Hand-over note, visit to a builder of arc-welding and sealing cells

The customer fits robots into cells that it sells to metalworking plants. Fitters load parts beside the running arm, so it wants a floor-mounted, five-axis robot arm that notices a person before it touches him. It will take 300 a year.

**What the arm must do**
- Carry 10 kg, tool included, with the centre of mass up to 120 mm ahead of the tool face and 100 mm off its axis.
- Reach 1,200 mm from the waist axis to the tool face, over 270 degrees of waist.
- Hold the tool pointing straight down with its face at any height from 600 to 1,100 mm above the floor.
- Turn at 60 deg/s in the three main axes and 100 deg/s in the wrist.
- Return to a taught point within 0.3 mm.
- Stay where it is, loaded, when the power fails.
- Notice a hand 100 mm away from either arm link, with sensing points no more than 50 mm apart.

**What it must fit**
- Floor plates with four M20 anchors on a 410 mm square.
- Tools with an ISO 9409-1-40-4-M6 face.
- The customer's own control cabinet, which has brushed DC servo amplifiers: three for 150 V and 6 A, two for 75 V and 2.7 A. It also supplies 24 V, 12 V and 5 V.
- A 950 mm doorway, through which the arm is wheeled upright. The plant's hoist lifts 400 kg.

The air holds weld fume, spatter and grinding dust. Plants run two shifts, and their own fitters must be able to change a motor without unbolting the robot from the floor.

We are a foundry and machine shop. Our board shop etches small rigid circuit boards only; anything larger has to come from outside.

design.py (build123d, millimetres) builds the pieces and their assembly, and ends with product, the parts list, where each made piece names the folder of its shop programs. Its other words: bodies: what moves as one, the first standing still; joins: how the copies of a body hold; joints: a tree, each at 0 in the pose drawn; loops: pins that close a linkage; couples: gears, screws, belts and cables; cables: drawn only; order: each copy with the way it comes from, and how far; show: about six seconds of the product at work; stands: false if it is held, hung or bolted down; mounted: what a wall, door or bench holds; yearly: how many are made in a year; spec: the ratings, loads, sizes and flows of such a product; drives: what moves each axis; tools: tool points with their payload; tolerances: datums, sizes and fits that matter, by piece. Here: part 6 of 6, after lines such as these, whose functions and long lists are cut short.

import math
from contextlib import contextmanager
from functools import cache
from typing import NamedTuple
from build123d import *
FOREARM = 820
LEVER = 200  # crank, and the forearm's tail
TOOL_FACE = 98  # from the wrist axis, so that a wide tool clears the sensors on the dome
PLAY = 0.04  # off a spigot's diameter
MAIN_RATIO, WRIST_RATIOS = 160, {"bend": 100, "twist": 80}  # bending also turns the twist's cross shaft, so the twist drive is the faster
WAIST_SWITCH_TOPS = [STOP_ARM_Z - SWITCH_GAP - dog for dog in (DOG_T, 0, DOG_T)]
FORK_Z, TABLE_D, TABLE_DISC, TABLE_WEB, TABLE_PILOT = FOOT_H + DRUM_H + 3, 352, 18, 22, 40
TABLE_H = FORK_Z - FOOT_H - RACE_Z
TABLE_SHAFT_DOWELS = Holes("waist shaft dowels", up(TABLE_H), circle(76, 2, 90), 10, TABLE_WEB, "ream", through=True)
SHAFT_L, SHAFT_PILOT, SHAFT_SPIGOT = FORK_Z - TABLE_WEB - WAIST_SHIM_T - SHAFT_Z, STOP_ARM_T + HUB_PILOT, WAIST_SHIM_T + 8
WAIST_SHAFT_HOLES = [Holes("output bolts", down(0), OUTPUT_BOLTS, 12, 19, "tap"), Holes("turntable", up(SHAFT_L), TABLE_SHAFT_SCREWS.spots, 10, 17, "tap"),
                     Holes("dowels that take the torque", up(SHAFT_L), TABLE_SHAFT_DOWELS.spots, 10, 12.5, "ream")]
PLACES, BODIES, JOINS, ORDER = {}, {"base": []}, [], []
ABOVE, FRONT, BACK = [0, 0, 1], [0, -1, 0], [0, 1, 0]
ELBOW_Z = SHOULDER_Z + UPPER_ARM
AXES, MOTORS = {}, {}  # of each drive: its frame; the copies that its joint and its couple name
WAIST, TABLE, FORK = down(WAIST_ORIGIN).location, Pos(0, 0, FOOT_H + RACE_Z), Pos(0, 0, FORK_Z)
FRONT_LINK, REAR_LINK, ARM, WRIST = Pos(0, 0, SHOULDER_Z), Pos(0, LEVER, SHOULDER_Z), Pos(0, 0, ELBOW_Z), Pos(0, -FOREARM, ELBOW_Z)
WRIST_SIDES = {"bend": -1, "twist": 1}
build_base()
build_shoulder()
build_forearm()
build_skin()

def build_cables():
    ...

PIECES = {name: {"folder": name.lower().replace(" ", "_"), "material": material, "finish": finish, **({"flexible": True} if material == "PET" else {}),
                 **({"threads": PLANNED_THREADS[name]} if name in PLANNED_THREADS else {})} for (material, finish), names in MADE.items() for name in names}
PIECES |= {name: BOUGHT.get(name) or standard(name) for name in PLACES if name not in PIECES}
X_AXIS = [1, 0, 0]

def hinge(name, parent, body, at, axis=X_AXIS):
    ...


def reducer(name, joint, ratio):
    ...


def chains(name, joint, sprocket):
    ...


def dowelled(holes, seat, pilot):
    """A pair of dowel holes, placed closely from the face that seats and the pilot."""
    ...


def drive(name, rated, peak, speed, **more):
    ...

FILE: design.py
product = {
    "name": "Five-axis process robot with infrared skin",
    "yearly": 300,
    "pieces": PIECES,
    "bodies": BODIES,
    "joins": JOINS,
    # Each range is that of one axis alone; the controller also keeps shoulder less elbow within SCISSOR, with two switches and two buffers behind it.
    "joints": [
        hinge("waist", "base", "turret", TABLE, ABOVE),
        hinge("shoulder", "turret", "upper arm", FRONT_LINK),
        hinge("elbow", "turret", "crank", FRONT_LINK),
        hinge("rear pivot", "crank", "rear link", REAR_LINK),
        hinge("forearm pivot", "upper arm", "forearm", ARM),
        hinge("bend", "forearm", "wrist", WRIST),
        hinge("twist", "wrist", "tool", WRIST, FRONT),
        hinge("cross shaft", "wrist", "cross shaft", WRIST),
        hinge("waist rotor", "base", "waist rotor", AXES["waist"], ABOVE),
        *[hinge(f"{name} rotor", "turret", f"{name} rotor", AXES[name]) for name in ("shoulder", "elbow")],
        *[hinge(f"{name} {part}", parent, f"{name} {part}", at) for name in WRIST_SIDES
          for part, parent, at in (("idler", "forearm", ARM * Pos(0, LEVER)), ("sprocket shaft", "crank", REAR_LINK), ("rotor", "crank", AXES[name]))],
    ],
    "loops": [{"between": ["rear link", "forearm"], "at": [0, LEVER, ELBOW_Z], "axis": X_AXIS}],
    "couples": [
        *[reducer(name, name, MAIN_RATIO) for name in ("waist", "shoulder", "elbow")],
        *chains("bend", "bend", "Bend sprocket-1"),
        {"follows": "cross shaft", "drive": "twist", "ratio": -1, "between": ["Mitre gear-2", "Mitre gear-1"]},
        *chains("twist", "cross shaft", "Twist sprocket-1"),
    ],
    # The amplifiers limit the wrist's torques to what the chains bear (bend) and what the mitre gears bear (twist).
    "drives": [*[drive(name, 370, 880, 75) for name in ("waist", "shoulder", "elbow")], drive("bend", 36, 45, 120), drive("twist", 15, 18, 225, **{"with": "bend"})],
    "tools": [{"on": "Tool shaft-1", "at": [0, -FOREARM - TOOL_FACE, ELBOW_Z], "payload_kg": 10}],
    # The cabinet is left out; its rails, each with its own fuse, arrive at the two sockets on the foot, and its stop button drops the contactor that feeds the motor and brake rails.
    # The sockets differ in shell size, so that their plugs cannot be swapped. The main socket has 7 power and 38 signal contacts in use, the wrist socket 42.
    # The hybrid cables of the four upper motors end in receptacles on the fork's cheeks, and go on from there as plugged leads.
    #   150 V DC, 6 A (15 A peak) from each of three servo amplifiers: waist, shoulder and elbow motors, 23 A contacts of the main socket, one 11 mm hybrid cable each (2 x 1.5 mm2 and earth)
    #   75 V DC, 2.7 A (3.4 A peak) and 1.5 A (1.9 A peak) from two servo amplifiers: bend and twist motors, wrist socket, one 11 mm hybrid cable each
    #   24 V DC, 4 A from the brake relay: five brakes, by a pair in each hybrid cable and a lead from the motor's socket
    #   5 V DC, 1 A from the counter boards: five encoders, by screened pairs in each hybrid cable and a lead from the motor's socket; the tachogenerators' pairs go to the amplifiers.
    #     Those of the main axes are incremental, and are homed on half-range cams; those of the wrist are absolute, since the twist shaft makes more than one turn
    #   24 V DC, 0.2 A from the input board: eleven switches, wrist socket; three at the waist by a plugged lead each, eight above it by the sensor box and one 11 mm cable.
    #     The overtravel switches of waist, shoulder, elbow, links and bend, and the thermal protectors (in series), lie in the stop chain
    #   12 V DC, fused at 1 A in the sensor interface: three skin modules, by the plug on the floor and one lead each; the skin's watchdog relay lies in the stop chain
    #   Protective earth from the main socket: to the stud on the connector plate, and by a core of each hybrid cable to its motor's case; joint faces are left bare
    "cables": build_cables(),
    "order": ORDER,
    "show": [
        {"move": {"waist": -60, "shoulder": 25, "elbow": 20, "bend": 60}, "seconds": 1.5},
        {"move": {"waist": -60, "shoulder": 45, "elbow": 35, "bend": 55, "twist": 120}, "seconds": 0.9},
        {"move": {"waist": 55, "shoulder": 30, "elbow": 30, "bend": 60, "twist": -90}, "seconds": 1.9},
        {"move": {"waist": 30, "shoulder": -25, "elbow": -18, "bend": -45, "twist": -20}, "seconds": 1.2},
        {"move": {"waist": 0, "shoulder": 0, "elbow": 0, "bend": 0, "twist": 0}, "seconds": 0.8},
    ],
    "tolerances": {
        "together": [["Gear housing", "Drum"], ["Gear housing", "Shoulder fork"], ["Bend sprocket", "Wrist casing"]],
        "Turntable": dowelled(TABLE_SHAFT_DOWELS, (TABLE_PILOT / 2 + 5, 0, TABLE_H - TABLE_WEB), (TABLE_PILOT / 2, 0, TABLE_H - TABLE_WEB / 2)),
        "Waist shaft": dowelled(WAIST_SHAFT_HOLES[2], (TABLE_PILOT / 2 + 5, 0, SHAFT_L), (TABLE_PILOT / 2 - PLAY / 2, 0, SHAFT_L + SHAFT_SPIGOT / 2)),
    },
    "stands": False,
    "mounted": ["Foot-1"],
    "spec": {"grams": 350000},
}
